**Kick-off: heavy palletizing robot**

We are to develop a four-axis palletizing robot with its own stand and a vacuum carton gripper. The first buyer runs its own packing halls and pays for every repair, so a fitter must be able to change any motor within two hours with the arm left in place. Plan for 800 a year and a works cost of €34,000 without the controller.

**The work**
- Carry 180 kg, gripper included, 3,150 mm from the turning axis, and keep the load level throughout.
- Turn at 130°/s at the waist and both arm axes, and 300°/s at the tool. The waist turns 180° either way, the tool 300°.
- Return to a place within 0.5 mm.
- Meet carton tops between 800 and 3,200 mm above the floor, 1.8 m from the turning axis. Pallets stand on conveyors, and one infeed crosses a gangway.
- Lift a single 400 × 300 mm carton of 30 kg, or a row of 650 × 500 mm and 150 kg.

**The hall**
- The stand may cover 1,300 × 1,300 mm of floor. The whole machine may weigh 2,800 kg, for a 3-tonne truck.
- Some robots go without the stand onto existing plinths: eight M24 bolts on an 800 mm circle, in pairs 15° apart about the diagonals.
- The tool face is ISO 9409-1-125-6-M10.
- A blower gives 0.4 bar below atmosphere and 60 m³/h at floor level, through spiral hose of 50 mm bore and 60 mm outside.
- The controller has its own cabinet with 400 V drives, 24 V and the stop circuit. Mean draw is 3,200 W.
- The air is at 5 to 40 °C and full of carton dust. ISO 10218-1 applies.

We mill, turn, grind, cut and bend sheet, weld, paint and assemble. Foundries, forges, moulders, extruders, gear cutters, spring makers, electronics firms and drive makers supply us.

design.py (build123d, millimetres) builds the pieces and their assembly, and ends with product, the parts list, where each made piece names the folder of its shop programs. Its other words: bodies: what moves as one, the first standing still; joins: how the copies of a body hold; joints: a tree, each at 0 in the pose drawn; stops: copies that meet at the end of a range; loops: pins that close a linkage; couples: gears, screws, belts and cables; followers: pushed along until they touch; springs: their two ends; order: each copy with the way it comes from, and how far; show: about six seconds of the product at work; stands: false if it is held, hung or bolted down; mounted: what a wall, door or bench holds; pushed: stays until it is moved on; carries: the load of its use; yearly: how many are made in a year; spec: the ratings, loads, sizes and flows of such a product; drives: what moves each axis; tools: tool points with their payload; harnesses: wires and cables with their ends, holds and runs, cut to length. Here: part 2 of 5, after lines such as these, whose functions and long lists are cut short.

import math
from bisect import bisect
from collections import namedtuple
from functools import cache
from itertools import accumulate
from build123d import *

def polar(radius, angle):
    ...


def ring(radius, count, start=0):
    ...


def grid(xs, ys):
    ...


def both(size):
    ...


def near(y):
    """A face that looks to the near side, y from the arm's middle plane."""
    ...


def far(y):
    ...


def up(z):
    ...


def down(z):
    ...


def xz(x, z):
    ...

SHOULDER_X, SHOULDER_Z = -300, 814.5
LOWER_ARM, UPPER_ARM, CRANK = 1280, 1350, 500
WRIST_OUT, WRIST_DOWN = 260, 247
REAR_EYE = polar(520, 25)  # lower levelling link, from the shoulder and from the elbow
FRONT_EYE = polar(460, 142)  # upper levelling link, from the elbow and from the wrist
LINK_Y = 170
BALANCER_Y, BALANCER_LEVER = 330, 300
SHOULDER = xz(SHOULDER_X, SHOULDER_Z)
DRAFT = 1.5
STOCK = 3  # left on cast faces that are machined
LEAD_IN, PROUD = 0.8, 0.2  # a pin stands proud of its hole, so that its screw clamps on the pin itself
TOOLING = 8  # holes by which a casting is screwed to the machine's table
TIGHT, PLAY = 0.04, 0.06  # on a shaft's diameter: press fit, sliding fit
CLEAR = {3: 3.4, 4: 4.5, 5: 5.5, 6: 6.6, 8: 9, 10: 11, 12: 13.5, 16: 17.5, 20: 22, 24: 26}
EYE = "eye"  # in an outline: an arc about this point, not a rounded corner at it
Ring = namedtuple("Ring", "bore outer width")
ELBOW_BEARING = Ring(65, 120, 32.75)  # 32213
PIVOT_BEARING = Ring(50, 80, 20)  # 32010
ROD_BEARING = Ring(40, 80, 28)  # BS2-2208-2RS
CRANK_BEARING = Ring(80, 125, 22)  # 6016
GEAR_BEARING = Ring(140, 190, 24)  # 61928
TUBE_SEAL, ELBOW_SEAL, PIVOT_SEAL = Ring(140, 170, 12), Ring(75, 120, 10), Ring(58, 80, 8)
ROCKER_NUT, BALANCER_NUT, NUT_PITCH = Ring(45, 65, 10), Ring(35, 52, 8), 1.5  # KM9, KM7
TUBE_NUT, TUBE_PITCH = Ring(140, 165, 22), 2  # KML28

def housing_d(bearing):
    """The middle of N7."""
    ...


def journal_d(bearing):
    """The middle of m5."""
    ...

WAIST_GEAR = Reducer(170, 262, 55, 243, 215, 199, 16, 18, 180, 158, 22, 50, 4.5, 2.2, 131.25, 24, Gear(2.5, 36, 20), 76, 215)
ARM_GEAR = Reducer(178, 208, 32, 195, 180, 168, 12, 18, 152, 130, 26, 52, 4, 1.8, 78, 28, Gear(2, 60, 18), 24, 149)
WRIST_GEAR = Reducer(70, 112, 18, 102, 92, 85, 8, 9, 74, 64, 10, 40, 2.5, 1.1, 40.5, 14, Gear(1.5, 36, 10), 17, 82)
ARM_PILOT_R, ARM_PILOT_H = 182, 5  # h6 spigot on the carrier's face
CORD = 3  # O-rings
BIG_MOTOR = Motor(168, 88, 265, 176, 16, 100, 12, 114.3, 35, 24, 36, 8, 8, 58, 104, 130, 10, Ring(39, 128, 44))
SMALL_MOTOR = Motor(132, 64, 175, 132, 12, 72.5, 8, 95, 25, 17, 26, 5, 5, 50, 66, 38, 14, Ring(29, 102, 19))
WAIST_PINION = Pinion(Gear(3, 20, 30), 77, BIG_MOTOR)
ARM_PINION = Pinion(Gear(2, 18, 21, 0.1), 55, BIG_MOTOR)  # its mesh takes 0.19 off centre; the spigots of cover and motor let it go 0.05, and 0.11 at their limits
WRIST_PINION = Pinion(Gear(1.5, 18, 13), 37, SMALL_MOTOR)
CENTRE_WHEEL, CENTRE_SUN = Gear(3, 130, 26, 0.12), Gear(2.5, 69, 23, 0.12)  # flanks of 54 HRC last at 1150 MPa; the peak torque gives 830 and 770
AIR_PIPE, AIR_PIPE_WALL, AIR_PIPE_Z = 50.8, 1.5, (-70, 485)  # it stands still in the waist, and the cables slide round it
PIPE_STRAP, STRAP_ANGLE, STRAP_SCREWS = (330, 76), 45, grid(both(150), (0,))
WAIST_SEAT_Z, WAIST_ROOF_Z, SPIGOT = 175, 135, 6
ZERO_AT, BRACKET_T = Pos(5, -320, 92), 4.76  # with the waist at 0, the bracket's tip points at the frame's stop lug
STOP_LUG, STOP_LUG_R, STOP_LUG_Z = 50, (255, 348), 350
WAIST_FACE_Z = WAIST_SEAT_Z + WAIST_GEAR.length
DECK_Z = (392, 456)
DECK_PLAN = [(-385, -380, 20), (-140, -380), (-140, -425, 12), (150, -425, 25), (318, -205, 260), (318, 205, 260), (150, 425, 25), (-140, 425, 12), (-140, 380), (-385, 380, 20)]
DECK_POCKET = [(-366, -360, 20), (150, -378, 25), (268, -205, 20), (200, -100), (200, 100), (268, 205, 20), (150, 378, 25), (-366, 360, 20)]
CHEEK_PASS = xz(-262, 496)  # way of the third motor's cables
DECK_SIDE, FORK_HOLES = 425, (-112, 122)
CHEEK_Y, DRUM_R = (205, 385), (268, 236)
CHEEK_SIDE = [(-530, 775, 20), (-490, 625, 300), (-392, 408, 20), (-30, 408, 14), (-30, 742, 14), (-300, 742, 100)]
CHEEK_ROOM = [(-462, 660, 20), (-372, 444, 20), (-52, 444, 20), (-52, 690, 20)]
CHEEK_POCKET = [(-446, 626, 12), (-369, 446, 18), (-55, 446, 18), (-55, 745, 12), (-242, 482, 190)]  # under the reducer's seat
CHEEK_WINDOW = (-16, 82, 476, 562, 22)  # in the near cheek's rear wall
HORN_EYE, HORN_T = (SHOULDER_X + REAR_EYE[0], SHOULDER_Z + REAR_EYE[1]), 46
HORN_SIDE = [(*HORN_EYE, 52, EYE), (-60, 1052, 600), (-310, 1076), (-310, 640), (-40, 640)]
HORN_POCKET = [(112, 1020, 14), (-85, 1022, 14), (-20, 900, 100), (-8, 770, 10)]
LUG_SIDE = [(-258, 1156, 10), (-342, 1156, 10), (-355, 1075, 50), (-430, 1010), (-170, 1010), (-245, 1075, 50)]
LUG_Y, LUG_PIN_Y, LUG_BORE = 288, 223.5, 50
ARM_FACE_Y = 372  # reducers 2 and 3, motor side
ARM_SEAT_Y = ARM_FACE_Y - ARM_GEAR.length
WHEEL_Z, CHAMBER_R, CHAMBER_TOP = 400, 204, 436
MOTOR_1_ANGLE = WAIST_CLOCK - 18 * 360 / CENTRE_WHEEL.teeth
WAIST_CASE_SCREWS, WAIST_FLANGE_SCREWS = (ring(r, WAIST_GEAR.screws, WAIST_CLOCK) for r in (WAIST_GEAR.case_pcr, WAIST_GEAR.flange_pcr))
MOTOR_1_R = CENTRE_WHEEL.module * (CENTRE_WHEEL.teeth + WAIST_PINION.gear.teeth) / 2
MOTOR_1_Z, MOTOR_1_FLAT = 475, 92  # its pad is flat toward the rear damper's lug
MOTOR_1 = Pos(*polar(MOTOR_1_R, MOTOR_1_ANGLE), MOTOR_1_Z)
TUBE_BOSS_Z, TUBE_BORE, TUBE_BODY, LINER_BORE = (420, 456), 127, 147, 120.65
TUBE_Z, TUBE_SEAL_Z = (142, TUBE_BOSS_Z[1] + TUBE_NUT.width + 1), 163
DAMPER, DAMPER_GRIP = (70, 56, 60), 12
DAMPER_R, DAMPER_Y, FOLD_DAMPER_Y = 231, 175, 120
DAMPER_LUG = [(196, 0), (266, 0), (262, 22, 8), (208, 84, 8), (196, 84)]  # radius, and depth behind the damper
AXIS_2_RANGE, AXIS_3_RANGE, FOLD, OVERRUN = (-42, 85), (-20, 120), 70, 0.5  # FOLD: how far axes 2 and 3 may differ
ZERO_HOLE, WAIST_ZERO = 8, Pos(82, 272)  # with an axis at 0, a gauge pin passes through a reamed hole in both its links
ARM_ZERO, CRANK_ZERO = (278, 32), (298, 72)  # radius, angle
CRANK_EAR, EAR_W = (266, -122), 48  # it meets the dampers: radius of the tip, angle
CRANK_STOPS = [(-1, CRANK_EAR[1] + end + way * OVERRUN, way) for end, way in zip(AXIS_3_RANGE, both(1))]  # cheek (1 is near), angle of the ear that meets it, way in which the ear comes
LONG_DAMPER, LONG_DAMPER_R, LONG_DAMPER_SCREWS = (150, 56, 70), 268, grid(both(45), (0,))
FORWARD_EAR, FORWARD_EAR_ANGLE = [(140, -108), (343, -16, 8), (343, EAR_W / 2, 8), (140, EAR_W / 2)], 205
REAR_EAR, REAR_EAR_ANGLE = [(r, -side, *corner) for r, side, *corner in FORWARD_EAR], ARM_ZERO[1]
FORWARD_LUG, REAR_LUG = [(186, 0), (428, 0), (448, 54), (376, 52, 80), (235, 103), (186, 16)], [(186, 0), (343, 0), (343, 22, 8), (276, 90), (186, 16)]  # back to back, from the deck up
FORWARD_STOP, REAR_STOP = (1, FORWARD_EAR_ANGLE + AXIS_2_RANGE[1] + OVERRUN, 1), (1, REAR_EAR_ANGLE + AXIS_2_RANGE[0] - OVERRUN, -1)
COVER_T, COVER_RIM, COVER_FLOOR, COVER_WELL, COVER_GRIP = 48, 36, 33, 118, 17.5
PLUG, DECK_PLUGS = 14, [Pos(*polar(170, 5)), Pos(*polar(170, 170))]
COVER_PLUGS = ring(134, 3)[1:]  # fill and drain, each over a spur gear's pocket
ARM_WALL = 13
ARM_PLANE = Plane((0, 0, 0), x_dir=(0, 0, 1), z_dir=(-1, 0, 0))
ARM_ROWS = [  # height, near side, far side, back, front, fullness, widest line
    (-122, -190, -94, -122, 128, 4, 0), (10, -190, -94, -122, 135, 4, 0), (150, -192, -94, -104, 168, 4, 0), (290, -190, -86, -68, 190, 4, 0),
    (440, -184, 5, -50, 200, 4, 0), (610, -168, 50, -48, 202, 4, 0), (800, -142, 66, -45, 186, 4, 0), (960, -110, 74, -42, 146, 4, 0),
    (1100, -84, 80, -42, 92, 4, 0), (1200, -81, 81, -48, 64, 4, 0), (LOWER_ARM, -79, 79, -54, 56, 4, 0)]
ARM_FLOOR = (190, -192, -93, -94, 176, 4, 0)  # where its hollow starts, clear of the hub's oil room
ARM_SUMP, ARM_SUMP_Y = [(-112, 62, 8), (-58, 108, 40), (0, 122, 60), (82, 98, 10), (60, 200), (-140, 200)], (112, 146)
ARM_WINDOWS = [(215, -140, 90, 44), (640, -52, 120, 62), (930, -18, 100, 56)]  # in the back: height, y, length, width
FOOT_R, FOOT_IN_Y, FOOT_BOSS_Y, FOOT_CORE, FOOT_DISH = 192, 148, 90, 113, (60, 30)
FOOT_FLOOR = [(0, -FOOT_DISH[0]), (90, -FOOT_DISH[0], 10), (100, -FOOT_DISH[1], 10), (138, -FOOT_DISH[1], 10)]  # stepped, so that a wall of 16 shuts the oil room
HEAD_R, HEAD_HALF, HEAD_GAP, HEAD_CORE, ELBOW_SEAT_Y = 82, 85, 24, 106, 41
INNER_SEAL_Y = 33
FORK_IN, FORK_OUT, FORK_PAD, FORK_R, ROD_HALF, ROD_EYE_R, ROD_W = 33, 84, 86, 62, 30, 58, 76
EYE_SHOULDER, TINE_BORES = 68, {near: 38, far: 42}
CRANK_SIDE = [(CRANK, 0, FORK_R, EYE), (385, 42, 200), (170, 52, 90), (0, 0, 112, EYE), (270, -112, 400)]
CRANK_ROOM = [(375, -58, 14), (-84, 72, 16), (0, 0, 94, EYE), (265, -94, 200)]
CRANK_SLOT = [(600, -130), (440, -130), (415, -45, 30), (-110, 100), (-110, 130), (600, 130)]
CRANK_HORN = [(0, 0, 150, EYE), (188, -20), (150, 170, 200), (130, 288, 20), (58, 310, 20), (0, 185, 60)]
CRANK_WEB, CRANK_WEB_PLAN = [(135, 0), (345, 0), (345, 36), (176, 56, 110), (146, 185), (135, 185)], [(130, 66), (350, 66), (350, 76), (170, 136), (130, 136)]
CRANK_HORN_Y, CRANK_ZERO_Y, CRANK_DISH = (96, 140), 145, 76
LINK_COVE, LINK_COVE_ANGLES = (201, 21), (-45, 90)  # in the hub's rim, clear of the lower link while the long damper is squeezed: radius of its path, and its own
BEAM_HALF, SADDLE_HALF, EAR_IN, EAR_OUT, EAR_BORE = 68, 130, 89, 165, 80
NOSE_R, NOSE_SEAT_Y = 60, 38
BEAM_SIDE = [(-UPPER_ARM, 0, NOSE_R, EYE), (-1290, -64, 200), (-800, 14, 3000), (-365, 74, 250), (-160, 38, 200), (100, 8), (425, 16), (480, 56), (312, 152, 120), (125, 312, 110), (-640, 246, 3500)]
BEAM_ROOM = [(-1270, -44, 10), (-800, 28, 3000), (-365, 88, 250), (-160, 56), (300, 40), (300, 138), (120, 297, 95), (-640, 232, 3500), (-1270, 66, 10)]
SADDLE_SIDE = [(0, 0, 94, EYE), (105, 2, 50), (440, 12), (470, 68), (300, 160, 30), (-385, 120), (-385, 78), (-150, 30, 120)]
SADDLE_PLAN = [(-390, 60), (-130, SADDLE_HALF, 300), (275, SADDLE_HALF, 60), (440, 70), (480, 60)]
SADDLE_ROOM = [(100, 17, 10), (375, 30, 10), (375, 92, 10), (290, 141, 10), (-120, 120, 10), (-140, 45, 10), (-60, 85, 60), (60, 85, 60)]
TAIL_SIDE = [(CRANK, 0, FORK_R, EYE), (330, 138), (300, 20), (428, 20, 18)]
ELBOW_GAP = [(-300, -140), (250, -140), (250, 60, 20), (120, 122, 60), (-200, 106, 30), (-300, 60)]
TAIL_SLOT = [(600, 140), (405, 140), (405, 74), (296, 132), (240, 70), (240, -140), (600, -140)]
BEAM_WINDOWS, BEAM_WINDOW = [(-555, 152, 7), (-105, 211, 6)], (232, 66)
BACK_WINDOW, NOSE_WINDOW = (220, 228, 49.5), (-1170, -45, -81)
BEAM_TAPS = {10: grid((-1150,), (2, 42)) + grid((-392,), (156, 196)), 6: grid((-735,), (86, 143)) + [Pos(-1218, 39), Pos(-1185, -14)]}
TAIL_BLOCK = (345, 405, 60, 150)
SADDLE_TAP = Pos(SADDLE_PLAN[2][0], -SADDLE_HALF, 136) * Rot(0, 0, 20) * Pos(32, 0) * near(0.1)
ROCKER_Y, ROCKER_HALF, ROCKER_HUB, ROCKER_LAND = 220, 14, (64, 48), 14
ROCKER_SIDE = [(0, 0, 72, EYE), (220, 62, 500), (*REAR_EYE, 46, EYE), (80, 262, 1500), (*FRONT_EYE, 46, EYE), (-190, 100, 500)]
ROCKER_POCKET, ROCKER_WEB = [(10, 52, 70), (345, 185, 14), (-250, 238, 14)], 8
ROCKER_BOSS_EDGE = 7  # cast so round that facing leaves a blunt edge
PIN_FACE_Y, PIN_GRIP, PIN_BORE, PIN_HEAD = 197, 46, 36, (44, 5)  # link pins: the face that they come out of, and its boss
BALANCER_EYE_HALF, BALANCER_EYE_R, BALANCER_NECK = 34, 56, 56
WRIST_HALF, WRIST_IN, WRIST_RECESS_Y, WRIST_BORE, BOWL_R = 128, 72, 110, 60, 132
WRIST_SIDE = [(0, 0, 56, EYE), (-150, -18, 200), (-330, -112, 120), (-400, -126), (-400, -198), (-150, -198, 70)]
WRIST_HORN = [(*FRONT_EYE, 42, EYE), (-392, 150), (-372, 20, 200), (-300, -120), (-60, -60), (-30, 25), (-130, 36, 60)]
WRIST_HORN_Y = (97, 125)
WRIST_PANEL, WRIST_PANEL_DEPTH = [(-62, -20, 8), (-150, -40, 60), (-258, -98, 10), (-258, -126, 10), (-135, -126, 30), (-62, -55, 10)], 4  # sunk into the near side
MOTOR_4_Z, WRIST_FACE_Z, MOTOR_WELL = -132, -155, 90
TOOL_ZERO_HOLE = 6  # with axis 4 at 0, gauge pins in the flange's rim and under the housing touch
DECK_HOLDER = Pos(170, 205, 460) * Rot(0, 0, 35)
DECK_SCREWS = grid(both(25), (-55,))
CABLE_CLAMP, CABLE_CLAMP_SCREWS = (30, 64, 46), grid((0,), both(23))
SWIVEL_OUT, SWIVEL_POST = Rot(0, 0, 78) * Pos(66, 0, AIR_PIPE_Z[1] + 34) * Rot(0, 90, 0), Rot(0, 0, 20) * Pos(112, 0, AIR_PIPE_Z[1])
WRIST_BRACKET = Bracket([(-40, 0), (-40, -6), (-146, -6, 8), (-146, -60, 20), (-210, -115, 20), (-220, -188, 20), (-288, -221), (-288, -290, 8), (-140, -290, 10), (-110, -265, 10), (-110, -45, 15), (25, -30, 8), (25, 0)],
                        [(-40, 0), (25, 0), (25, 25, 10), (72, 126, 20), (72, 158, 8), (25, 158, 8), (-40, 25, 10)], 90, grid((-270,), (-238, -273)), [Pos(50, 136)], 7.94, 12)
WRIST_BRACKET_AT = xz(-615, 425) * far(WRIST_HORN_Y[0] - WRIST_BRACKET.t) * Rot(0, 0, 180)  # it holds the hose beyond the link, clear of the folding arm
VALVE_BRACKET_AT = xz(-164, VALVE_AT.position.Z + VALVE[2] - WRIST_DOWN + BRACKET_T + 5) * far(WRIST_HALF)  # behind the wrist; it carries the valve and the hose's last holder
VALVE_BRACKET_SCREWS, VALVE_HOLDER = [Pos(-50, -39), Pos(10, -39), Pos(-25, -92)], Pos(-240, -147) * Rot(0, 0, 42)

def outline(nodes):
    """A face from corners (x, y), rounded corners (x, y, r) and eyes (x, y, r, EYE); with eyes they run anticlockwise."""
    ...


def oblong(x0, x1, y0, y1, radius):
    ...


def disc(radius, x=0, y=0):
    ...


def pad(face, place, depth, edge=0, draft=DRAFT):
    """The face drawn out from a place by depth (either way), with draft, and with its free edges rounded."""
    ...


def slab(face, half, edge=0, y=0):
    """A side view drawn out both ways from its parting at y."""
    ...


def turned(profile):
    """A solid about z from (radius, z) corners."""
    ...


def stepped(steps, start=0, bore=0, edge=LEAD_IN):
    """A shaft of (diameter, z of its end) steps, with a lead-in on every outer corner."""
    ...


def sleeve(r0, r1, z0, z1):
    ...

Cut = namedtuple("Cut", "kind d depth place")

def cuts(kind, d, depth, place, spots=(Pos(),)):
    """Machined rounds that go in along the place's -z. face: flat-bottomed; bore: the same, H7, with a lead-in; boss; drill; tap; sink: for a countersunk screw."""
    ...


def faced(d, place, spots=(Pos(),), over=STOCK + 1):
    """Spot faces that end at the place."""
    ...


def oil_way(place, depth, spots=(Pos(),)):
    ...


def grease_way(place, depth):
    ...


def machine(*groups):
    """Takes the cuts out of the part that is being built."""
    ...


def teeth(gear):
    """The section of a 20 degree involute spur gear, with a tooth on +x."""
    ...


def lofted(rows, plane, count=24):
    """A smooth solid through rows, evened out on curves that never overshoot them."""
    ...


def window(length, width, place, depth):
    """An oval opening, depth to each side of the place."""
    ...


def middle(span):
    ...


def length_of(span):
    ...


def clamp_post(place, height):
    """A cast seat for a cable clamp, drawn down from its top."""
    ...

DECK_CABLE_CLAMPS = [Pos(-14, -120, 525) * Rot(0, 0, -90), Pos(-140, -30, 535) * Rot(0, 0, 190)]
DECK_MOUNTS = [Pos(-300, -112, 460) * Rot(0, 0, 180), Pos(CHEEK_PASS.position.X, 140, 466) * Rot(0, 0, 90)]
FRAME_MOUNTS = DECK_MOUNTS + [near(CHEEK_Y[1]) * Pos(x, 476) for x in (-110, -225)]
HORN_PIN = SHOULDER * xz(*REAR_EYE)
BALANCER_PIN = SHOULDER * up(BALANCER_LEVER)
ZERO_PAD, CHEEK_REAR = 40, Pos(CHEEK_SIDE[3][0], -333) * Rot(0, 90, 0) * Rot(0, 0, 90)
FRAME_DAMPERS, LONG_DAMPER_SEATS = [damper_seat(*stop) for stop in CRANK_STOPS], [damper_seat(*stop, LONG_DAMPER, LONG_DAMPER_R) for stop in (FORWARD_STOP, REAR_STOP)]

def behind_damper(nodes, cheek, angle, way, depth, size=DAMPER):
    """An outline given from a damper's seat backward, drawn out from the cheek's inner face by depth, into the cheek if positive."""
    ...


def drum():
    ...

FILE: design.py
@cache
def frame_body():
    with BuildPart() as frame:
        with BuildPart(mode=Mode.PRIVATE) as deck:
            add(pad(outline(DECK_PLAN), up(DECK_Z[0] - 10), length_of(DECK_Z) + 20, draft=0))
            with BuildSketch(Plane.YZ):
                fall = 450 * math.tan(math.radians(1))
                Polygon((0, DECK_Z[0]), (450, DECK_Z[0] + fall), (450, DECK_Z[1] - fall), (0, DECK_Z[1]), (-450, DECK_Z[1] - fall), (-450, DECK_Z[0] + fall), align=None)
            extrude(amount=500, both=True, mode=Mode.INTERSECT)
            fillet([e for e in deck.edges() if e.center().X > -135 and abs(e.tangent_at(0.5).Z) < 0.5 and abs(e.center().Y) > 1], 7)
        add(deck.part)
        # skirt round the centre gear, with the pinion's pocket and the motor's pad
        add(sleeve(0, WAIST_GEAR.flange_r + 3, WAIST_FACE_Z - STOCK, 420))
        add(MOTOR_1 * turned([(0, -108), (52, -104, 12), (56, -60), (122, -60), (116, STOCK - 1, 4), (0, STOCK + 3)]).split(Plane.YZ.offset(-MOTOR_1_FLAT)))
        add(turned([(0, 440), (88, 440), (85, TUBE_BOSS_Z[1] + 2), (0, TUBE_BOSS_Z[1] + 4)]))
        add([Pos(spot.position) * turned([(0, 445 - spot.position.Z), (22, 445 - spot.position.Z), (16, 0), (0, 0)]) for spot in (*DECK_MOUNTS, SWIVEL_POST, *(DECK_HOLDER * s for s in DECK_SCREWS))])
        add([clamp_post(spot, spot.position.Z - 445) for spot in DECK_CABLE_CLAMPS])
        add(pad(oblong(-STOP_LUG / 2 - 1, STOP_LUG / 2 + 1, STOP_LUG_Z, 410, 4), near(STOP_LUG_R[0]), length_of(STOP_LUG_R)))
        for side, way in ((near, 1), (far, -1)):
            add(pad(outline(CHEEK_SIDE), near(way * CHEEK_Y[0]), way * length_of(CHEEK_Y), 8))
            add(SHOULDER * side(CHEEK_Y[0]) * drum())
        add(pad(outline(LUG_SIDE), near(CHEEK_Y[0]), LUG_Y + STOCK - CHEEK_Y[0], 5))
        add(pad(disc(64), BALANCER_PIN * near(LUG_Y + STOCK - 1), 110, draft=-DRAFT), mode=Mode.SUBTRACT)  # room for the balancer's ear
        add(pad(outline(HORN_SIDE), near(-CHEEK_Y[0]), -HORN_T, 10))
        add(pad(disc(37, *HORN_EYE), near(-CHEEK_Y[0]), CHEEK_Y[0] - PIN_FACE_Y + STOCK, draft=15))
        add([pad(oblong(252, r + 14, -22, 22, 8), SHOULDER * near(cheek * CHEEK_Y[0]) * Rot(0, 0, angle), cheek * ZERO_PAD, 2) for cheek, (r, angle) in ((1, ARM_ZERO), (-1, CRANK_ZERO))])
        add([behind_damper(DAMPER_LUG, *stop, DAMPER_Y - DAMPER[1] / 2 - CHEEK_Y[0]) for stop in CRANK_STOPS])
        add([behind_damper(lug, *stop, DAMPER_Y - LONG_DAMPER[1] / 2 - CHEEK_Y[0], LONG_DAMPER) for lug, stop in ((FORWARD_LUG, FORWARD_STOP), (REAR_LUG, REAR_STOP))])
        # pads on the near cheek's rear corner
        add([pad(oblong(-88, -42, 665, 730, 8), near(CHEEK_Y[1] - 8), 16, 3), pad(oblong(-28, 28, 590, 675, 6), CHEEK_REAR * up(-6), 8, 2)])
    return frame.part


@cache
def frame_rooms():
    """The hollow cheeks, the gear chamber and the pockets under the deck."""
    with BuildPart() as rooms:
        bore, seat = ARM_GEAR.case_r + 4, ARM_FACE_Y - ARM_GEAR.flange_t
        for side, way in ((near, 1), (far, -1)):
            add(SHOULDER * side(0) * turned([(0, 190), (bore, 190), (bore, 225), (250, 225, 12), (236, seat - 32, 12), (bore, seat - 32), (bore, seat + STOCK),
                                            (ARM_GEAR.flange_r - STOCK, seat + STOCK), (ARM_GEAR.flange_r - STOCK, 430), (0, 430)]))
            add(pad(outline(CHEEK_ROOM), near(way * 222), way * 83, draft=0))
            add(pad(outline(CHEEK_POCKET), near(way * 300), way * 65, 10, draft=0))
        add([behind_damper([(186, -8), (280, -8), (280, 12), (186, 12)], *stop, length_of(CHEEK_Y) - 70) for stop in (REAR_STOP, *CRANK_STOPS)], mode=Mode.SUBTRACT)  # ribs
        add(behind_damper([(190, -4), (345, -4), (345, 16), (190, 16)], *FORWARD_STOP, length_of(CHEEK_Y) - 70, LONG_DAMPER), mode=Mode.SUBTRACT)
        add(pad(oblong(*CHEEK_WINDOW), CHEEK_REAR * up(10), -56, draft=0))
        add(pad(disc(78), BALANCER_PIN * near(LUG_Y - 12), 40, draft=0), mode=Mode.SUBTRACT)
        hole, boss = TUBE_NUT.bore / 2 - STOCK, TUBE_BOSS_Z[0] - STOCK
        add(turned([(0, 300), (CHAMBER_R, 300), (CHAMBER_R, CHAMBER_TOP, 5), (83, CHAMBER_TOP), (80, boss), (hole, boss), (hole, 490), (0, 490)]))
        add(MOTOR_1 * sleeve(0, 39, -92, 20))
        with BuildSketch(Plane.XY.offset(380)):
            add(outline(DECK_POCKET))
            Circle(WAIST_GEAR.flange_r + 8, mode=Mode.SUBTRACT)
            with Locations(Pos(*polar(MOTOR_1_R, MOTOR_1_ANGLE))):
                Circle(62, mode=Mode.SUBTRACT)
            Rectangle(STOP_LUG + 10, 900, mode=Mode.SUBTRACT)
            with Locations(*grid((-200,), both(CHEEK_Y[0] + 10))):
                Rectangle(400, 44, mode=Mode.SUBTRACT)
        extrude(amount=50)
        add(CHEEK_PASS * far(0) * sleeve(0, 34, 190, 430))
        add(BALANCER_PIN * near(0) * stepped([(64, CHEEK_Y[0] + 20), (LUG_BORE - 2 * STOCK, LUG_Y + 20)], 190, edge=1))
        add(pad(outline(HORN_POCKET), near(1 - CHEEK_Y[0]), -30, 6))
    return rooms.part


def frame_jig_cuts():
    g, motor = WAIST_GEAR, BIG_MOTOR
    found = [*cuts("tap", g.screw, 26, Pos(), [spot * down(WAIST_FACE_Z) for spot in WAIST_FLANGE_SCREWS]),
             *cuts("tap", motor.screw, 22, MOTOR_1, ring(motor.pcr, 4, 45)), *cuts("tap", 8, 12, CHEEK_REAR * up(2), grid((0,), (625, 650))), *cuts("bore", ZERO_HOLE, 25, up(DECK_Z[1] - 4.5) * WAIST_ZERO),
             *oil_way(up(DECK_Z[1] - 2), 24, DECK_PLUGS), *cuts("tap", 8, 14, DECK_HOLDER, DECK_SCREWS), *cuts("tap", 6, 11, Pos(), FRAME_MOUNTS),
             *cuts("tap", 8, 14, SWIVEL_POST), *(cut for clamp in DECK_CABLE_CLAMPS for cut in cuts("tap", 6, 11, clamp, CABLE_CLAMP_SCREWS)),
             *cuts("bore", LUG_BORE, 66, BALANCER_PIN * near(LUG_Y)), *cuts("bore", PIN_BORE, PIN_GRIP + 3, HORN_PIN * far(PIN_FACE_Y + PIN_GRIP))]
    for side, way, zero in ((near, 1, ARM_ZERO), (far, -1, CRANK_ZERO)):
        found += cuts("tap", 20, 30, side(DECK_SIDE), grid(FORK_HOLES, (way * middle(DECK_Z),)))
        found += cuts("tap", ARM_GEAR.screw, 21, SHOULDER * side(ARM_FACE_Y - ARM_GEAR.flange_t), ring(ARM_GEAR.flange_pcr, ARM_GEAR.screws))
        found += cuts("bore", ZERO_HOLE, ZERO_PAD + 3, SHOULDER * xz(*polar(*zero)) * side(CHEEK_Y[0] + ZERO_PAD))
    return found + cuts("tap", 8, 16, Pos(), FRAME_DAMPERS) + [cut for seat in LONG_DAMPER_SEATS for cut in cuts("tap", 8, 16, seat, LONG_DAMPER_SCREWS)]


def frame_seat_cuts(side):
    rim = CHEEK_Y[1] + 2
    return cuts("bore", 2 * ARM_GEAR.flange_r, rim - ARM_FACE_Y + ARM_GEAR.flange_t, SHOULDER * side(rim))


def frame_waist_cuts():
    return faced(2 * WAIST_GEAR.flange_r + 10, down(WAIST_FACE_Z)) + cuts("bore", 2 * CHAMBER_R + 6, SPIGOT, down(WAIST_FACE_Z))


DECK_CLAMPS = cuts("drill", TOOLING, 75, up(DECK_Z[1]), grid((285, -345), (-135, -50, 50, 135)) + grid((90,), both(350)))
CHEEK_CLAMPS = [cut for y in (CHEEK_Y[1], CHEEK_Y[0] + 25) for side in (near, far) for spot in ((-130, 545), (-380, 545), (-82, 462), (-350, 462))
                for cut in cuts("drill", TOOLING, 26, xz(*spot) * side(y))]
MOTOR_1_SEAT = faced(236, MOTOR_1, over=6) + cuts("bore", BIG_MOTOR.spigot, 6, MOTOR_1)
TUBE_NUT_SEAT = faced(174, up(TUBE_BOSS_Z[1]))
TUBE_SEAT = faced(164, down(TUBE_BOSS_Z[0])) + cuts("bore", TUBE_NUT.bore, length_of(TUBE_BOSS_Z) + 1, down(TUBE_BOSS_Z[0]))
PLUG_SEATS = faced(22, up(DECK_Z[1] - 2), DECK_PLUGS)
LUG_FACE, HORN_SEAT = faced(100, BALANCER_PIN * near(LUG_Y)), faced(46, HORN_PIN * far(PIN_FACE_Y + PIN_GRIP), over=9)
LUG_TOP = faced(130, Pos(SHOULDER_X, -middle((CHEEK_Y[0], LUG_Y)), LUG_SIDE[0][1] - STOCK))
PEG_SPOTS = [Pos(x, CHEEK_Y[0] + 12, round(z) - 3) for x, z in ((SHOULDER_X, SHOULDER_Z + DRUM_R[0]), (HORN_EYE[0], HORN_EYE[1] + HORN_SIDE[0][2]))]
PEG_FLATS = faced(40, Pos(), PEG_SPOTS, over=83)  # left by two pegs on which it stood upside down
HORN_FACE = faced(72, HORN_PIN * near(-PIN_FACE_Y))


def make_frame():
    with BuildPart() as frame:
        add(frame_body())
        add(frame_rooms(), mode=Mode.SUBTRACT)
        machine(DECK_CLAMPS, CHEEK_CLAMPS, frame_waist_cuts(), MOTOR_1_SEAT, TUBE_NUT_SEAT, TUBE_SEAT, PLUG_SEATS, LUG_TOP, PEG_FLATS)
        machine(frame_seat_cuts(near), frame_seat_cuts(far), LUG_FACE, HORN_SEAT, HORN_FACE, frame_jig_cuts())
    return frame.part


@cache
def gear_cover_body():
    """Its recess centres it on the reducer, clear of the frame's bore, and only the rim under the screws bears."""
    with BuildPart() as cover:
        r, pilot, low = ARM_GEAR.flange_r - 0.5, ARM_PILOT_R, -ARM_PILOT_H
        add(turned([(BIG_MOTOR.spigot / 2, 0.1), (pilot, 0.1), (pilot, low + LEAD_IN), (pilot + LEAD_IN, low), (r - LEAD_IN, low), (r, low + LEAD_IN), (r, 16), (r - 1, 17), (r - 1, COVER_RIM - 3), (r - 4, COVER_RIM),
                    (172, COVER_T), (COVER_WELL + 3, COVER_T), (COVER_WELL, COVER_T - 3), (COVER_WELL, COVER_FLOOR), (BIG_MOTOR.spigot / 2 + LEAD_IN, COVER_FLOOR), (BIG_MOTOR.spigot / 2, COVER_FLOOR - LEAD_IN)]))
    return cover.part


COVER_SEATS = faced(30, up(COVER_GRIP), ring(ARM_GEAR.flange_pcr + 2, ARM_GEAR.screws), over=COVER_T - COVER_GRIP)


def gear_cover_cuts():
    g = ARM_GEAR
    return [*cuts("drill", CLEAR[g.screw], COVER_GRIP + ARM_PILOT_H + 1, up(COVER_GRIP), ring(g.flange_pcr, g.screws)),
            *cuts("tap", BIG_MOTOR.screw, 22, up(COVER_FLOOR), ring(BIG_MOTOR.pcr, 4, 45)), *oil_way(up(COVER_T), COVER_T + 1, COVER_PLUGS)]


def make_gear_cover():
    with BuildPart() as cover:
        add(gear_cover_body())
        machine(COVER_SEATS, gear_cover_cuts())
    return cover.part


# ================================================================ Lower arm, crank, parallel rod
BACK_TAPS, BACK_BOSS = [Pos(*spot) * Rot(0, 90, 0) for spot in ((49, -62, 552), (42, -12, 1008))], 20
ARM_MOUNTS = [*(far(-FOOT_IN_Y) * Rot(0, 0, angle) * Pos(r, 0) * Rot(0, 0, 90) for r, angle in ((158, 50), (180, -10))),
              *(tap * down(-BACK_BOSS) for tap in BACK_TAPS)]  # on the hub, and inside the back, where fingers reach them through its windows


def under_beam(start, end, x, y):
    """A damper's seat, such that its face lies on a straight of the upper arm's underside."""
    slope = (end[1] - start[1]) / (end[0] - start[0])
    return Pos(x, y, start[1] + slope * (x - start[0])) * Rot(0, -math.degrees(math.atan(slope)), 0) * up(-DAMPER[2])


# Between axes 2 and 3: the upper arm's beam folds onto a damper in the lower arm's front, its saddle onto two on side lugs.
BEAM_STOP = under_beam(*BEAM_SIDE[2:4], -480, 0)
FOLD_DAMPERS = [up(LOWER_ARM) * Rot(0, -FOLD - OVERRUN, 0) * BEAM_STOP,
                *(up(LOWER_ARM) * Rot(0, FOLD + OVERRUN, 0) * under_beam(*SADDLE_SIDE[1:3], 210, y) * up(2) for y in both(FOLD_DAMPER_Y))]
FOLD_LUG_Y = FOLD_DAMPER_Y + DAMPER[1] / 2
FOLD_LUG = [(-FOLD_LUG_Y, 0), (FOLD_LUG_Y, 0), (FOLD_LUG_Y, -24, 6), (60, -72, 20), (-60, -72, 20), (-FOLD_LUG_Y, -24, 6)]


def hub_outline(*ears):
    """A flange for a reducer's case, with the ears that meet the dampers."""
    with BuildSketch() as hub:
        Circle(FOOT_R)
        for ear in ears:
            add(ear)
    return hub.sketch.face()


def hub_cuts(side):
    """The spigot of the reducer's case, then its screws."""
    g = ARM_GEAR
    return cuts("bore", 2 * g.case_r, SPIGOT, side(ARM_SEAT_Y + SPIGOT)) + cuts("tap", g.screw, 24, side(ARM_SEAT_Y), ring(g.case_pcr, g.screws))


def hub_dish(side, floor):
    """Cast hollow of a hub, inside the reducer's O-ring."""
    return side(ARM_SEAT_Y) * turned([*floor, (148, -8), (150, STOCK), (ARM_GEAR.case_r - STOCK, STOCK), (ARM_GEAR.case_r - 1, 30), (0, 30)])


@cache
def lower_arm_body():
    with BuildPart() as arm:
        toe = ARM_ROWS[0]
        heel = [(toe[0] * math.sqrt(1 - f * f), toe[1], toe[2], toe[3] * f, toe[4] * f, *toe[5:]) for f in (0.25, 0.5, 0.7, 0.87)]
        add(lofted(heel + ARM_ROWS[1:], ARM_PLANE, 36))
        add(pad(hub_outline(Rot(0, 0, REAR_EAR_ANGLE) * outline(REAR_EAR), Rot(0, 0, FORWARD_EAR_ANGLE) * outline(FORWARD_EAR)), near(ARM_SEAT_Y + SPIGOT), FOOT_IN_Y - ARM_SEAT_Y - SPIGOT, 6))
        add(pad(disc(84), near(120), FOOT_BOSS_Y - STOCK - 120, 3, draft=10))
        add(slab(disc(HEAD_R, 0, LOWER_ARM), HEAD_HALF + STOCK, 5))
        add(FOLD_DAMPERS[1] * Pos(0, FOLD_DAMPER_Y) * Rot(0, 0, 90) * pad(outline(FOLD_LUG), near(-DAMPER[0] / 2), DAMPER[0], draft=0))
    return arm.part


@cache
def lower_arm_rooms():
    with BuildPart() as rooms:
        w = ARM_WALL
        add(lofted([(x, y0 + w, y1 - w, z0 + w, z1 - w, *rest) for x, y0, y1, z0, z1, *rest in [ARM_FLOOR, *ARM_ROWS[3:-2]]] + [(1185, -45, 45, -30, 48, 4, 0)], ARM_PLANE))
        add(pad(outline(ARM_SUMP), near(ARM_SUMP_Y[0]), length_of(ARM_SUMP_Y), 6, draft=0))
        add([mount * turned([(0, -12), (19, -12), (15, 0), (0, 0)]) for mount in ARM_MOUNTS[2:]], mode=Mode.SUBTRACT)
        add(pad(oblong(-50, 50, -44, 44, 14), FOLD_DAMPERS[0] * up(-24), 60, draft=-15), mode=Mode.SUBTRACT)
        add(pad(oblong(-41, 41, -34, 34, 8), FOLD_DAMPERS[0], 45, draft=-20))
        add(pad(outline([(-40, -110), (24, -110), (28, -50), (110, 10), (110, 110), (-110, 110), (-110, -62), (-44, -62)]), up(LOWER_ARM) * near(-HEAD_GAP), 2 * HEAD_GAP, draft=0))
        add([window(length, width, Pos(75, y, z) * Rot(0, 90, 0), 65) for z, y, length, width in ARM_WINDOWS])
        add([up(LOWER_ARM) * side(0) * stepped([(PIVOT_SEAL.outer - 2 * STOCK, INNER_SEAL_Y), (HEAD_CORE, HEAD_HALF + 10)]) for side in (near, far)])
        add(far(-FOOT_BOSS_Y) * sleeve(0, FOOT_CORE / 2, -CRANK_BEARING.width - 4, 10))
    return rooms.part


FOOT_SEAT = faced(170, far(-FOOT_BOSS_Y)) + cuts("bore", CRANK_BEARING.outer + 0.02, CRANK_BEARING.width + 1, far(-FOOT_BOSS_Y))  # H7: the outer ring floats between the two reducers
ELBOW_NIPPLES = [Pos(HEAD_R - 1, y, LOWER_ARM) * Rot(0, 90, 0) for y in both(middle((INNER_SEAL_Y, ELBOW_SEAT_Y)))]
ARM_CLAMPS = [*cuts("drill", TOOLING, 56, near(ARM_SEAT_Y + SPIGOT), [Pos(*polar(DAMPER_R, angle)) for angle in (REAR_EAR_ANGLE, FORWARD_EAR_ANGLE)]),
              *(cut for side, ys in ((near, (160, 90)), (far, (65, 85))) for (x, z), y in zip(((-60, 720), (-20, 1120)), ys) for cut in cuts("drill", TOOLING, 60, xz(x, z) * side(y)))]


def head_seat(side):
    """Face, seat of the bearing and its outer seal, and seat of the inner seal."""
    head = up(LOWER_ARM)
    return [*faced(2 * HEAD_R + 2, head * side(HEAD_HALF)), *cuts("bore", housing_d(ELBOW_BEARING), HEAD_HALF - ELBOW_SEAT_Y, head * side(HEAD_HALF)),
            *cuts("bore", PIVOT_SEAL.outer, INNER_SEAL_Y - HEAD_GAP + 1, head * side(INNER_SEAL_Y))]


def lower_arm_jig_cuts():
    return [*cuts("tap", 6, 11, Pos(), ARM_MOUNTS[:2]), *cuts("tap", 6, BACK_BOSS + 3, Pos(), BACK_TAPS), *cuts("tap", 8, 16, Pos(), FOLD_DAMPERS), *(cut for place in ELBOW_NIPPLES for cut in grease_way(place, 30)),
            *cuts("bore", ZERO_HOLE, 56, xz(*polar(*ARM_ZERO)) * near(ARM_SEAT_Y + SPIGOT))]

def make_lower_arm():
    with BuildPart() as arm:
        add(lower_arm_body())
        add([lower_arm_rooms(), hub_dish(near, FOOT_FLOOR)], mode=Mode.SUBTRACT)
        machine(ARM_CLAMPS, hub_cuts(near), FOOT_SEAT, head_seat(near), head_seat(far), lower_arm_jig_cuts())
    return arm.part


# The fork at the crank's end and at the upper arm's tail: both tines are faced inside and out, and their bores reamed in line.
FORK_FACES = [cut for side in (near, far) for y in (FORK_PAD, -FORK_IN) for cut in faced(76, xz(CRANK, 0) * side(y))]
FORK_BORE = [Cut("bore", TINE_BORES[side], FORK_PAD - FORK_IN + 3, xz(CRANK, 0) * far(y)) for side, y in ((far, FORK_PAD), (near, -FORK_IN))]


def fork_pads():
    return slab(disc(37, CRANK, 0), FORK_PAD + STOCK)


def fork_slot(nodes):
    with BuildPart() as slot:
        add(pad(outline(nodes), near(-FORK_IN - 2), 2 * FORK_IN + 4, draft=0))
        add([pad(disc(36, CRANK, 0), side(FORK_IN - STOCK), 8, draft=0) for side in (near, far)], mode=Mode.SUBTRACT)
    return slot.part


@cache
def crank_body():
    with BuildPart() as crank:
        add([slab(outline(CRANK_SIDE), FORK_OUT, 14), fork_pads()])
        add(far(0) * turned([(0, 60), (104, 60), (104, FORK_OUT), (118, CRANK_HORN_Y[0] + 2), (0, CRANK_HORN_Y[0] + 2)]))
        add(pad(outline(CRANK_HORN), near(-CRANK_HORN_Y[0]), -length_of(CRANK_HORN_Y), 6))
        add(pad(outline(CRANK_WEB), near(0), -CRANK_HORN_Y[1], draft=0) & pad(outline(CRANK_WEB_PLAN), up(-10), 220, draft=0))
        add(pad(oblong(-13, 13, -26, 26, 8), near(-CRANK_HORN_Y[1] + 8) * Rot(0, 0, CRANK_ZERO[1]) * Pos(CRANK_ZERO[0], 0), CRANK_HORN_Y[1] - 8 - CRANK_ZERO_Y, 2))
        add(pad(disc(FOOT_R - 4), far(CRANK_HORN_Y[1] - 12), 25))
        add(pad(hub_outline(Rot(0, 0, CRANK_EAR[1]) * oblong(CRANK_EAR[0] - 120, CRANK_EAR[0], *both(EAR_W / 2), 8)), near(-FOOT_IN_Y), FOOT_IN_Y - ARM_SEAT_Y - SPIGOT, 3))
        add(pad(disc(CRANK_BEARING.bore / 2 + 7), near(FORK_OUT), FOOT_BOSS_Y + CRANK_BEARING.width - FORK_OUT))
    return crank.part


CORE_PLUG = Cut("bore", 170, 12, far(ARM_SEAT_Y - CRANK_DISH))  # keeps the gear oil out of the hollow


def link_cove():
    with BuildPart() as cove:
        revolve(Plane.XZ * disc(LINK_COVE[1], LINK_COVE[0]), Axis.Z, length_of(LINK_COVE_ANGLES))
    return near(-LINK_Y) * Rot(0, 0, LINK_COVE_ANGLES[0]) * cove.part


def crank_rooms():
    return [fork_slot(CRANK_SLOT), link_cove(), hub_dish(far, [(0, -CRANK_DISH), (125, -CRANK_DISH, 10)]), pad(disc(CORE_PLUG.d / 2 - STOCK), far(140), -85, draft=0),
            slab(outline(CRANK_ROOM), FORK_OUT - 18, 10)]


CRANK_CLAMPS = [cut for place in (xz(*polar(DAMPER_R, CRANK_EAR[1])) * far(ARM_SEAT_Y + SPIGOT), xz(90, 255) * far(CRANK_HORN_Y[1]),
                                  *(xz(445, 15) * side(FORK_OUT) for side in (near, far))) for cut in cuts("drill", TOOLING, 56, place)]
CRANK_JOURNAL = Cut("boss", journal_d(CRANK_BEARING), CRANK_BEARING.width, near(FOOT_BOSS_Y + CRANK_BEARING.width))  # runs in the lower arm's foot
CRANK_ZERO_HOLE = cuts("bore", ZERO_HOLE, 20, xz(*polar(*CRANK_ZERO)) * far(CRANK_ZERO_Y))


def make_crank():
    with BuildPart() as crank:
        add(crank_body())
        add(crank_rooms(), mode=Mode.SUBTRACT)
        machine(CRANK_CLAMPS, hub_cuts(far), [CRANK_JOURNAL, CORE_PLUG], FORK_FACES, FORK_BORE, CRANK_ZERO_HOLE)
    return crank.part


def eye_cuts(at, bearing, half, shoulder, past=1):
    """An eye bored from the near side, so that its bearing stops in the middle."""
    return cuts("face", shoulder, 2 * half + past, at * near(half)) + cuts("bore", housing_d(bearing), half + bearing.width / 2, at * near(half))


@cache
def parallel_rod_body():
    with BuildPart() as rod:
        w = ROD_W / 2
        add(slab(outline([(0, 0, ROD_EYE_R, EYE), (w, 105, 150), (w, LOWER_ARM - 105, 150), (0, LOWER_ARM, ROD_EYE_R, EYE), (-w, LOWER_ARM - 105, 150), (-w, 105, 150)]), ROD_HALF, 9))
        add([pad(oblong(-21, 21, 120, LOWER_ARM - 120, 20), near(way * ROD_HALF), -way * 16, 6, draft=20) for way in (1, -1)], mode=Mode.SUBTRACT)
    return rod.part


def parallel_rod_rooms():
    return [up(z) * near(0) * sleeve(0, EYE_SHOULDER / 2 + 1 - STOCK, *both(ROD_HALF + 5)) for z in (0, LOWER_ARM)]


def parallel_rod_cuts():
    return cuts("bore", housing_d(ROD_BEARING), ROD_HALF + ROD_BEARING.width / 2, near(ROD_HALF), grid((0,), (0, LOWER_ARM)))


ROD_HOLES = cuts("face", EYE_SHOULDER + 2, ROD_HALF - ROD_BEARING.width / 2 + 1, far(ROD_HALF), grid((0,), (0, -LOWER_ARM)))  # the far spacers turn in them
ROD_CLAMPS = cuts("drill", TOOLING, 2 * ROD_HALF, near(ROD_HALF), grid((0,), (150, 400, LOWER_ARM - 400, LOWER_ARM - 150)))


def make_parallel_rod():
    with BuildPart() as rod:
        add(parallel_rod_body())
        add(parallel_rod_rooms(), mode=Mode.SUBTRACT)
        machine(ROD_CLAMPS, ROD_HOLES, parallel_rod_cuts())
    return rod.part


# ================================================================ Upper arm, rocker, wrist
def saddle_plan(inset):
    half = [(x, y - inset, *r) for x, y, *r in SADDLE_PLAN]
    return pad(outline([(x, -y, *r) for x, y, *r in half] + half[::-1]), up(-150), 400, draft=0)


@cache
def upper_arm_body():
    with BuildPart() as arm:
        with BuildPart(mode=Mode.PRIVATE) as saddle:
            add(slab(outline(SADDLE_SIDE), SADDLE_HALF + 10))
            add(saddle_plan(0), mode=Mode.INTERSECT)
        add(slab(outline(BEAM_SIDE), BEAM_HALF, 16))
        add(saddle.part)
        add([slab(outline(TAIL_SIDE), FORK_OUT, 10), fork_pads()])
        add(pad(oblong(*TAIL_BLOCK, 6), near(-FORK_IN - 2), -40, 3))
        add([side(0) * turned([(0, 120), (86, 120), (86, SADDLE_HALF), (76, SADDLE_HALF + 5, 8), (72, EAR_OUT + STOCK, 3), (0, EAR_OUT + STOCK)]) for side in (near, far)])
    return arm.part


def slanted(x, z, angle):
    """A place on the arm's top or underside, whose z looks out at that angle above +x."""
    return xz(x, z) * Rot(0, 90 - angle, 0)


def beam_windows(depth):
    return [window(*BEAM_WINDOW, xz(x, z) * near(0) * Rot(0, 0, angle), depth) for x, z, angle in BEAM_WINDOWS]


@cache
def upper_arm_rooms():
    with BuildPart() as rooms:
        add(slab(outline(BEAM_ROOM), BEAM_HALF - 10, 8))
        add(pad(oblong(-70, 70, -75, 75, 5), BEAM_STOP * up(DAMPER[2] + 5), 17, draft=30), mode=Mode.SUBTRACT)  # thicker where the damper meets it
        add(pad(outline(ELBOW_GAP), near(-EAR_IN), 2 * EAR_IN, draft=0))
        add(slab(outline(SADDLE_ROOM), SADDLE_HALF) & saddle_plan(13))
        add(fork_slot(TAIL_SLOT))
        add(beam_windows(BEAM_HALF + 30))
        add([window(170, 72, slanted(*BACK_WINDOW), 30), window(130, 60, slanted(*NOSE_WINDOW), 30)])
        add([mount * turned([(0, -35), (24, -35), (15, 0), (0, 0)]) for mount in BEAM_MOUNTS], mode=Mode.SUBTRACT)
        add([xz(x, 0) * near(0) * sleeve(0, d / 2 - STOCK, *both(half + 20)) for x, d, half in ((0, EAR_BORE, EAR_OUT), (-UPPER_ARM, PIVOT_BEARING.outer, BEAM_HALF))])
    return rooms.part


BEAM_MOUNTS = [Pos(-260, 0) * down(248), slanted(*NOSE_WINDOW) * up(-112)]  # under the roof, reached from below
UPPER_ARM_FACES = FORK_FACES + faced(150, near(EAR_OUT)) + faced(150, far(EAR_OUT))
NOSE_NIPPLE = slanted(-UPPER_ARM, 0, 135) * up(NOSE_R)


def upper_arm_cuts():
    found = [*FORK_BORE]
    for side in (near, far):
        found += cuts("bore", EAR_BORE, EAR_OUT - EAR_IN + 2, side(EAR_OUT)) + cuts("bore", housing_d(PIVOT_BEARING), BEAM_HALF + 2, xz(-UPPER_ARM, 0) * side(BEAM_HALF))
    found += [cut for d, spots in BEAM_TAPS.items() for cut in cuts("tap", d, 14, near(BEAM_HALF), spots)]
    return found + cuts("tap", 6, 11, Pos(), BEAM_MOUNTS) + cuts("tap", 12, 18, SADDLE_TAP) + grease_way(NOSE_NIPPLE, 22)


def make_upper_arm():
    with BuildPart() as arm:
        add(upper_arm_body())
        add(upper_arm_rooms(), mode=Mode.SUBTRACT)
        machine(UPPER_ARM_FACES, upper_arm_cuts())
    return arm.part


@cache
def rocker_body():
    with BuildPart() as rocker:
        add(slab(outline(ROCKER_SIDE), ROCKER_HALF, 8))
        add([pad(outline(ROCKER_POCKET), near(way * ROCKER_HALF), way * (ROCKER_WEB / 2 - ROCKER_HALF), 4, draft=5) for way in (1, -1)], mode=Mode.SUBTRACT)
        fillet([edge for face in rocker.faces().filter_by(Axis.Y) for rim in face.inner_wires() for edge in rim.edges()], 2)
        add(slab(disc(ROCKER_HUB[0] - 4), ROCKER_HUB[1] + STOCK, ROCKER_BOSS_EDGE))
        add([slab(disc(35, *eye), PIN_GRIP / 2 + STOCK, ROCKER_BOSS_EDGE) for eye in (REAR_EYE, FRONT_EYE)])
    return rocker.part


def rocker_cuts(side):
    eyes = [xz(*eye) * side(PIN_GRIP / 2) for eye in (REAR_EYE, FRONT_EYE)]
    found = faced(2 * ROCKER_HUB[0], side(ROCKER_HUB[1])) + [cut for eye in eyes for cut in faced(72, eye)]
    if side is far:
        found += cuts("face", EYE_SHOULDER, ROCKER_HUB[1] + ROCKER_LAND + 1, side(ROCKER_HUB[1])) + [cut for eye in eyes for cut in cuts("bore", PIN_BORE, PIN_GRIP + STOCK + 1, eye)]
    return found + cuts("bore", housing_d(PIVOT_BEARING), ROCKER_HUB[1] - ROCKER_LAND, side(ROCKER_HUB[1]))


ROCKER_CLAMPS = cuts("drill", TOOLING, 2 * ROCKER_HALF + 1, near(ROCKER_HALF), [Pos(-270, 240), Pos(370, 190), Pos(125, 52)])
ROCKER_NIPPLE = down(-ROCKER_SIDE[0][2])
ROCKER_GREASE = grease_way(ROCKER_NIPPLE, 39)


def make_rocker():
    with BuildPart() as rocker:
        add(rocker_body())
        machine(rocker_cuts(near), rocker_cuts(far), ROCKER_CLAMPS, ROCKER_GREASE)
    return rocker.part


AXIS_4 = Pos(-WRIST_OUT, 0)
WRIST_MOUNTS = [near(WRIST_HALF) * Pos(-170, -150) * Rot(0, 0, 25)]
WRIST_FILL = AXIS_4 * slanted(-BOWL_R, WRIST_FACE_Z + 10, 180)
WRIST_PIN_Y = 2 * LINK_Y - PIN_FACE_Y


@cache
def wrist_body():
    with BuildPart() as wrist:
        add(slab(outline(WRIST_SIDE), WRIST_HALF + 10))
        add(pad(outline([(-WRIST_OUT - BOWL_R, -WRIST_HALF, WRIST_HALF - 1), (100, -WRIST_HALF), (100, WRIST_HALF), (-WRIST_OUT - BOWL_R, WRIST_HALF, WRIST_HALF - 1)]), up(-250), 400, draft=0), mode=Mode.INTERSECT)
        flanks = [f for f in wrist.faces() if abs(f.normal_at().Z) < 1e-6]
        fillet([e for f in flanks for e in f.edges() if sum(e in g.edges() for g in flanks) == 1], 10)
        add(pad(outline(WRIST_HORN), near(-WRIST_HORN_Y[0]), -length_of(WRIST_HORN_Y), 6))
        add(pad(disc(36, *FRONT_EYE), near(-WRIST_HORN_Y[0]), WRIST_HORN_Y[0] - WRIST_PIN_Y - STOCK, 3))
        add(pad(disc(26, *FRONT_EYE), near(-WRIST_HORN_Y[0]), STOCK))
        add(pad(outline([(*FRONT_EYE, 16, EYE), (-128, 18, 16, EYE)]), near(-WRIST_HORN_Y[0] - 8), -34, 12))  # strut from the link's eye to the pivot
        add(pad(outline(WRIST_PANEL), near(WRIST_HALF), -WRIST_PANEL_DEPTH, draft=45), mode=Mode.SUBTRACT)
    return wrist.part


@cache
def wrist_rooms():
    with BuildPart() as rooms:
        g = WRIST_GEAR
        add(AXIS_4 * turned([(0, -230), (g.flange_r - STOCK, -230), (g.flange_r - STOCK, WRIST_FACE_Z - STOCK), (44, WRIST_FACE_Z - STOCK), (44, MOTOR_4_Z + STOCK),
                             (MOTOR_WELL + 2, MOTOR_4_Z + STOCK), (MOTOR_WELL + 6, 60), (0, 60)]))
        add(pad(outline([(-230, -128), (-125, -128, 30), (-40, -175), (100, -175), (100, 100), (-230, 100)]), near(-WRIST_IN), 2 * WRIST_IN, draft=0))
        add(near(0) * sleeve(0, WRIST_BORE / 2 - STOCK, *both(WRIST_HALF + 20)))
    return rooms.part


def wrist_seat_cuts():
    return cuts("bore", 2 * WRIST_GEAR.flange_r, 43, AXIS_4 * down(WRIST_FACE_Z - 43)) + cuts("bore", SMALL_MOTOR.spigot, MOTOR_4_Z - WRIST_FACE_Z + STOCK + 1, AXIS_4 * down(WRIST_FACE_Z))


def wrist_pivot_cuts(side):
    return cuts("bore", PIVOT_BEARING.outer, WRIST_HALF - WRIST_RECESS_Y, side(WRIST_HALF)) + cuts("bore", WRIST_BORE, WRIST_RECESS_Y - WRIST_IN + 2, side(WRIST_RECESS_Y))


WRIST_PIN = xz(*FRONT_EYE) * far(WRIST_PIN_Y)
WRIST_PIN_FACE, WRIST_PIN_SEAT = faced(74, WRIST_PIN), faced(54, WRIST_PIN * down(-PIN_GRIP))
MOTOR_4_SEAT = faced(166, AXIS_4 * up(MOTOR_4_Z))
WRIST_CLAMPS = [cut for place in (*(xz(-355, z) * far(WRIST_HORN_Y[1]) for z in (40, 110)), *(xz(-95, -55) * side(WRIST_HALF) for side in (near, far)))
                for cut in cuts("drill", TOOLING, 58, place)]


def wrist_jig_cuts():
    g, motor = WRIST_GEAR, SMALL_MOTOR
    return [*cuts("tap", g.screw, 14, AXIS_4 * down(WRIST_FACE_Z), ring(g.flange_pcr, g.screws)), *cuts("tap", motor.screw, 15, AXIS_4 * up(MOTOR_4_Z), ring(motor.pcr, 4, 45)),
            *cuts("tap", 8, 16, WRIST_BRACKET_AT, [hole * down(WRIST_BRACKET.t) for hole in WRIST_BRACKET.foot_holes]), *cuts("tap", 6, 11, Pos(), WRIST_MOUNTS), *oil_way(WRIST_FILL, BOWL_R - 44),
            *cuts("tap", 8, 14, VALVE_BRACKET_AT, VALVE_BRACKET_SCREWS),
            *cuts("bore", PIN_BORE, PIN_GRIP + 3, WRIST_PIN * down(-PIN_GRIP)), *cuts("bore", TOOL_ZERO_HOLE, 14, AXIS_4 * Pos(13 - BOWL_R, TOOL_ZERO_HOLE) * down(WRIST_SIDE[4][1]))]


def make_wrist_housing():
    with BuildPart() as wrist:
        add(wrist_body())
        add(wrist_rooms(), mode=Mode.SUBTRACT)
        machine(WRIST_CLAMPS, wrist_seat_cuts(), MOTOR_4_SEAT, wrist_pivot_cuts(near), wrist_pivot_cuts(far), WRIST_PIN_FACE, WRIST_PIN_SEAT, wrist_jig_cuts())
    return wrist.part


# ================================================================ Gears and cable tube
def key_size(motor):
    """DIN 6885 A: width, height, length, and the depth of its seat."""
    return {8: (8, 7, 25, 4), 5: (5, 5, 18, 3)}[motor.key]


def key_place(motor):
    return Pos(motor.shank / 2 - key_size(motor)[3], 0, motor.shank_l / 2) * Rot(0, 90, 0)


def tip_d(gear):
    return gear.module * (gear.teeth + 2)


def neck_d(gear):
    return math.floor(gear.module * (gear.teeth - 2.5) - 0.5)


def tooth_gaps(gear, z):
    with BuildPart() as gaps:
        extrude(up(z) * (disc(tip_d(gear) / 2 + 1) - teeth(gear)), gear.width, dir=(0, 0, 1))
    return gaps.part


def pinion_blank(size, grind=0):
    gear, motor = size.gear, size.motor
    return stepped([(tip_d(gear), gear.width - size.reach), (min(neck_d(gear), motor.shaft - 1), 0), (motor.shank - 0.02 + grind, motor.shank_l)], -size.reach, CLEAR[motor.centre_screw], 0.5)


def pinion(size):
    with BuildPart() as part:
        add(pinion_blank(size))
        add(tooth_gaps(size.gear, -size.reach), mode=Mode.SUBTRACT)
        width, height, length, _ = key_size(size.motor)
        add(window(length, width, key_place(size.motor) * up(height / 2), height / 2), mode=Mode.SUBTRACT)
    return part.part


def make_waist_pinion():
    return pinion(WAIST_PINION)


def make_arm_pinion():
    return pinion(ARM_PINION)


def make_wrist_pinion():
    return pinion(WRIST_PINION)


SUN_Z = WAIST_FACE_Z - CENTRE_SUN.width - WHEEL_Z
GEAR_SEAT_Z, GEAR_TOP = TUBE_BOSS_Z[0] - GEAR_BEARING.width - WHEEL_Z, CENTRE_WHEEL.width
SNAP, SNAP_GROOVE = (4, 2.5), (1.2, 2.65)  # radial, axial


def centre_gear_blank(grind=0):
    wheel, sun, neck, top, seat = tip_d(CENTRE_WHEEL) / 2, tip_d(CENTRE_SUN) / 2, neck_d(CENTRE_SUN) / 2, GEAR_TOP, (housing_d(GEAR_BEARING) - grind) / 2
    sun_top, bore = SUN_Z + CENTRE_SUN.width, TUBE_BODY / 2 + 1
    return turned([(bore, SUN_Z), (sun, SUN_Z), (sun, sun_top), (neck, sun_top), (neck, -22), (108, -22), (114, 0), (wheel, 0), (wheel, top - 0.5), (wheel - 0.5, top),
                   (seat + LEAD_IN, top), (seat, top - LEAD_IN), (seat, GEAR_SEAT_Z), (90, GEAR_SEAT_Z), (90, -10), (bore, -10)])


GEAR_GROOVE = faced(GEAR_BEARING.outer + 2 * SNAP_GROOVE[0], up(GEAR_SEAT_Z + GEAR_BEARING.width), over=SNAP_GROOVE[1])


def make_centre_gear():
    with BuildPart() as gear:
        add(centre_gear_blank())
        add([tooth_gaps(CENTRE_WHEEL, 0), tooth_gaps(CENTRE_SUN, SUN_Z)], mode=Mode.SUBTRACT)
        machine(GEAR_GROOVE)
    return gear.part


GEAR_BEARING_Z = WHEEL_Z + GEAR_SEAT_Z
TUBE_ORING_R, TUBE_ORING_Z = TUBE_NUT.bore / 2 - 1, TUBE_BOSS_Z[0] + 14
TUBE_LAND_Z, TUBE_NECK_Z = TUBE_SEAL_Z + 6, TUBE_BOSS_Z[1] - 5


def make_cable_tube():
    """The gear's bearing goes on from the top, so that nothing passes over the hardened track of the seal; the nut clamps it under the frame's boss."""
    bore, body, seat, neck, crest = (d / 2 for d in (TUBE_BORE, TUBE_BODY, journal_d(GEAR_BEARING), TUBE_NUT.bore - PLAY, TUBE_NUT.bore))
    (low, top), relief = TUBE_Z, crest - 1.5
    with BuildPart() as tube:
        add(turned([(bore, low), (seat - 2, low), (seat, low + 7), (seat, TUBE_LAND_Z), (body, TUBE_LAND_Z + 4), (body, GEAR_BEARING_Z), (seat, GEAR_BEARING_Z), (seat, TUBE_BOSS_Z[0] - 2.5),
                    (relief, TUBE_BOSS_Z[0] - 1), (relief, TUBE_BOSS_Z[0] + 2), (neck, TUBE_BOSS_Z[0] + 2), (neck, TUBE_NECK_Z), (relief, TUBE_NECK_Z), (relief, TUBE_NECK_Z + 4), (crest, TUBE_NECK_Z + 4),
                    (crest, top - 1.5), (relief, top), (bore + LEAD_IN, top), (bore, top - LEAD_IN)]))
        add(up(TUBE_ORING_Z) * sleeve(crest - 0.8 * CORD, body, -2, 2), mode=Mode.SUBTRACT)
    return tube.part


def make_tube_liner():
    """The cables slide on it, and with the air pipe fill a quarter of its bore; its barb snaps under the tube's end."""
    bore, wall, (low, top) = LINER_BORE / 2, TUBE_BORE / 2, TUBE_Z
    with BuildPart() as liner:
        add(turned([(bore + 1.5, low - 4), (wall - 1, low - 4), (wall + 0.4, low - 0.2), (wall - 0.2, low - 0.2), (wall - 0.2, top), (wall + 2.5, top), (wall + 2.5, top + 3),
                    (wall + 1.5, top + 4), (bore + 3, top + 4), (bore, top - 1), (bore, low)]))
    return liner.part


def make_air_pipe():
    return tube(AIR_PIPE, AIR_PIPE_WALL, *AIR_PIPE_Z)


def make_pipe_strap():
    return plate(panel(PIPE_STRAP, 10), BRACKET_T, (CLEAR[8], STRAP_SCREWS), (AIR_PIPE + 0.2, [Pos()]))


# ================================================================ Journals and pins
# At the elbow a tie screw clamps two journals on a spacer and a shim. The shim sets the preload, and is chosen beforehand from the width measured over both bearings;
# a puller screws onto the journals' nut threads. At rocker and wrist a lock nut sets the preload. All cones slide on their seats, so that no pressing force goes through their rollers.
TIE_SEAT_Y, JOURNAL_TIP_Y, SHIM_T = 100, HEAD_GAP - 1, 0.5
ELBOW_SPACER = Ring(22.225, 34, 2 * JOURNAL_TIP_Y - SHIM_T)
ELBOW_CONE_SEAT = ELBOW_BEARING.bore - 0.02  # the middle of g6
ELBOW_STEPS = [(PIVOT_SEAL.bore, ELBOW_SEAT_Y + 1), (ELBOW_CONE_SEAT, ELBOW_SEAT_Y + ELBOW_BEARING.width), (ELBOW_SEAL.bore, EAR_IN)]
CONE_SEAT = PIVOT_BEARING.bore - 0.01  # the middle of h6
WRIST_CONE_Y, WRIST_NUT_Y = NOSE_SEAT_Y + PIVOT_BEARING.width, WRIST_RECESS_Y + 3


def balancer_seat():
    """Neck, bearing seat, relief and lock nut thread for an eye of the balancer."""
    inner, outer = (BALANCER_Y + y for y in both(ROD_BEARING.width / 2))
    return [(BALANCER_NECK, inner), (journal_d(ROD_BEARING), outer - 2), (BALANCER_NUT.bore - 2.3, outer + 1), (BALANCER_NUT.bore, outer + BALANCER_NUT.width + 3)]


def make_near_journal():
    with BuildPart() as journal:
        add(stepped([*ELBOW_STEPS, (EAR_BORE + 2 * TIGHT, EAR_OUT), (94, EAR_OUT + 6), *balancer_seat()], JOURNAL_TIP_Y))
        machine(cuts("tap", 20, 42, down(JOURNAL_TIP_Y)))
    return journal.part


ROCKER_SPAN = [ROCKER_Y + y for y in both(ROCKER_LAND + PIVOT_BEARING.width)]
FAR_JOURNAL_END = ROCKER_SPAN[1] + ROCKER_NUT.width + 1


def make_far_journal():
    with BuildPart() as journal:
        add(stepped([*ELBOW_STEPS, (EAR_BORE + 2 * TIGHT, EAR_OUT + SHIM_T), (94, EAR_OUT + 5), (PIVOT_SEAL.bore, ROCKER_SPAN[0]),
                     (CONE_SEAT, ROCKER_SPAN[1] - 2), (ROCKER_NUT.bore - 2.3, ROCKER_SPAN[1] + 1), (ROCKER_NUT.bore, FAR_JOURNAL_END)], JOURNAL_TIP_Y, CLEAR[20]))
        machine(cuts("face", 32, FAR_JOURNAL_END - TIE_SEAT_Y, up(FAR_JOURNAL_END)))
    return journal.part


def make_wrist_journal():
    """One shaft through both ears: tight in the near one, and driven out from its threaded end."""
    with BuildPart() as journal:
        add(stepped([(74, -WRIST_RECESS_Y), (WRIST_BORE + TIGHT, -WRIST_IN), (PIVOT_SEAL.bore, -WRIST_CONE_Y), (CONE_SEAT, WRIST_NUT_Y - 5), (ROCKER_NUT.bore - 2.3, WRIST_NUT_Y - 2),
                     (ROCKER_NUT.bore, WRIST_NUT_Y + ROCKER_NUT.width + 1)], -WRIST_RECESS_Y - 6))
    return journal.part
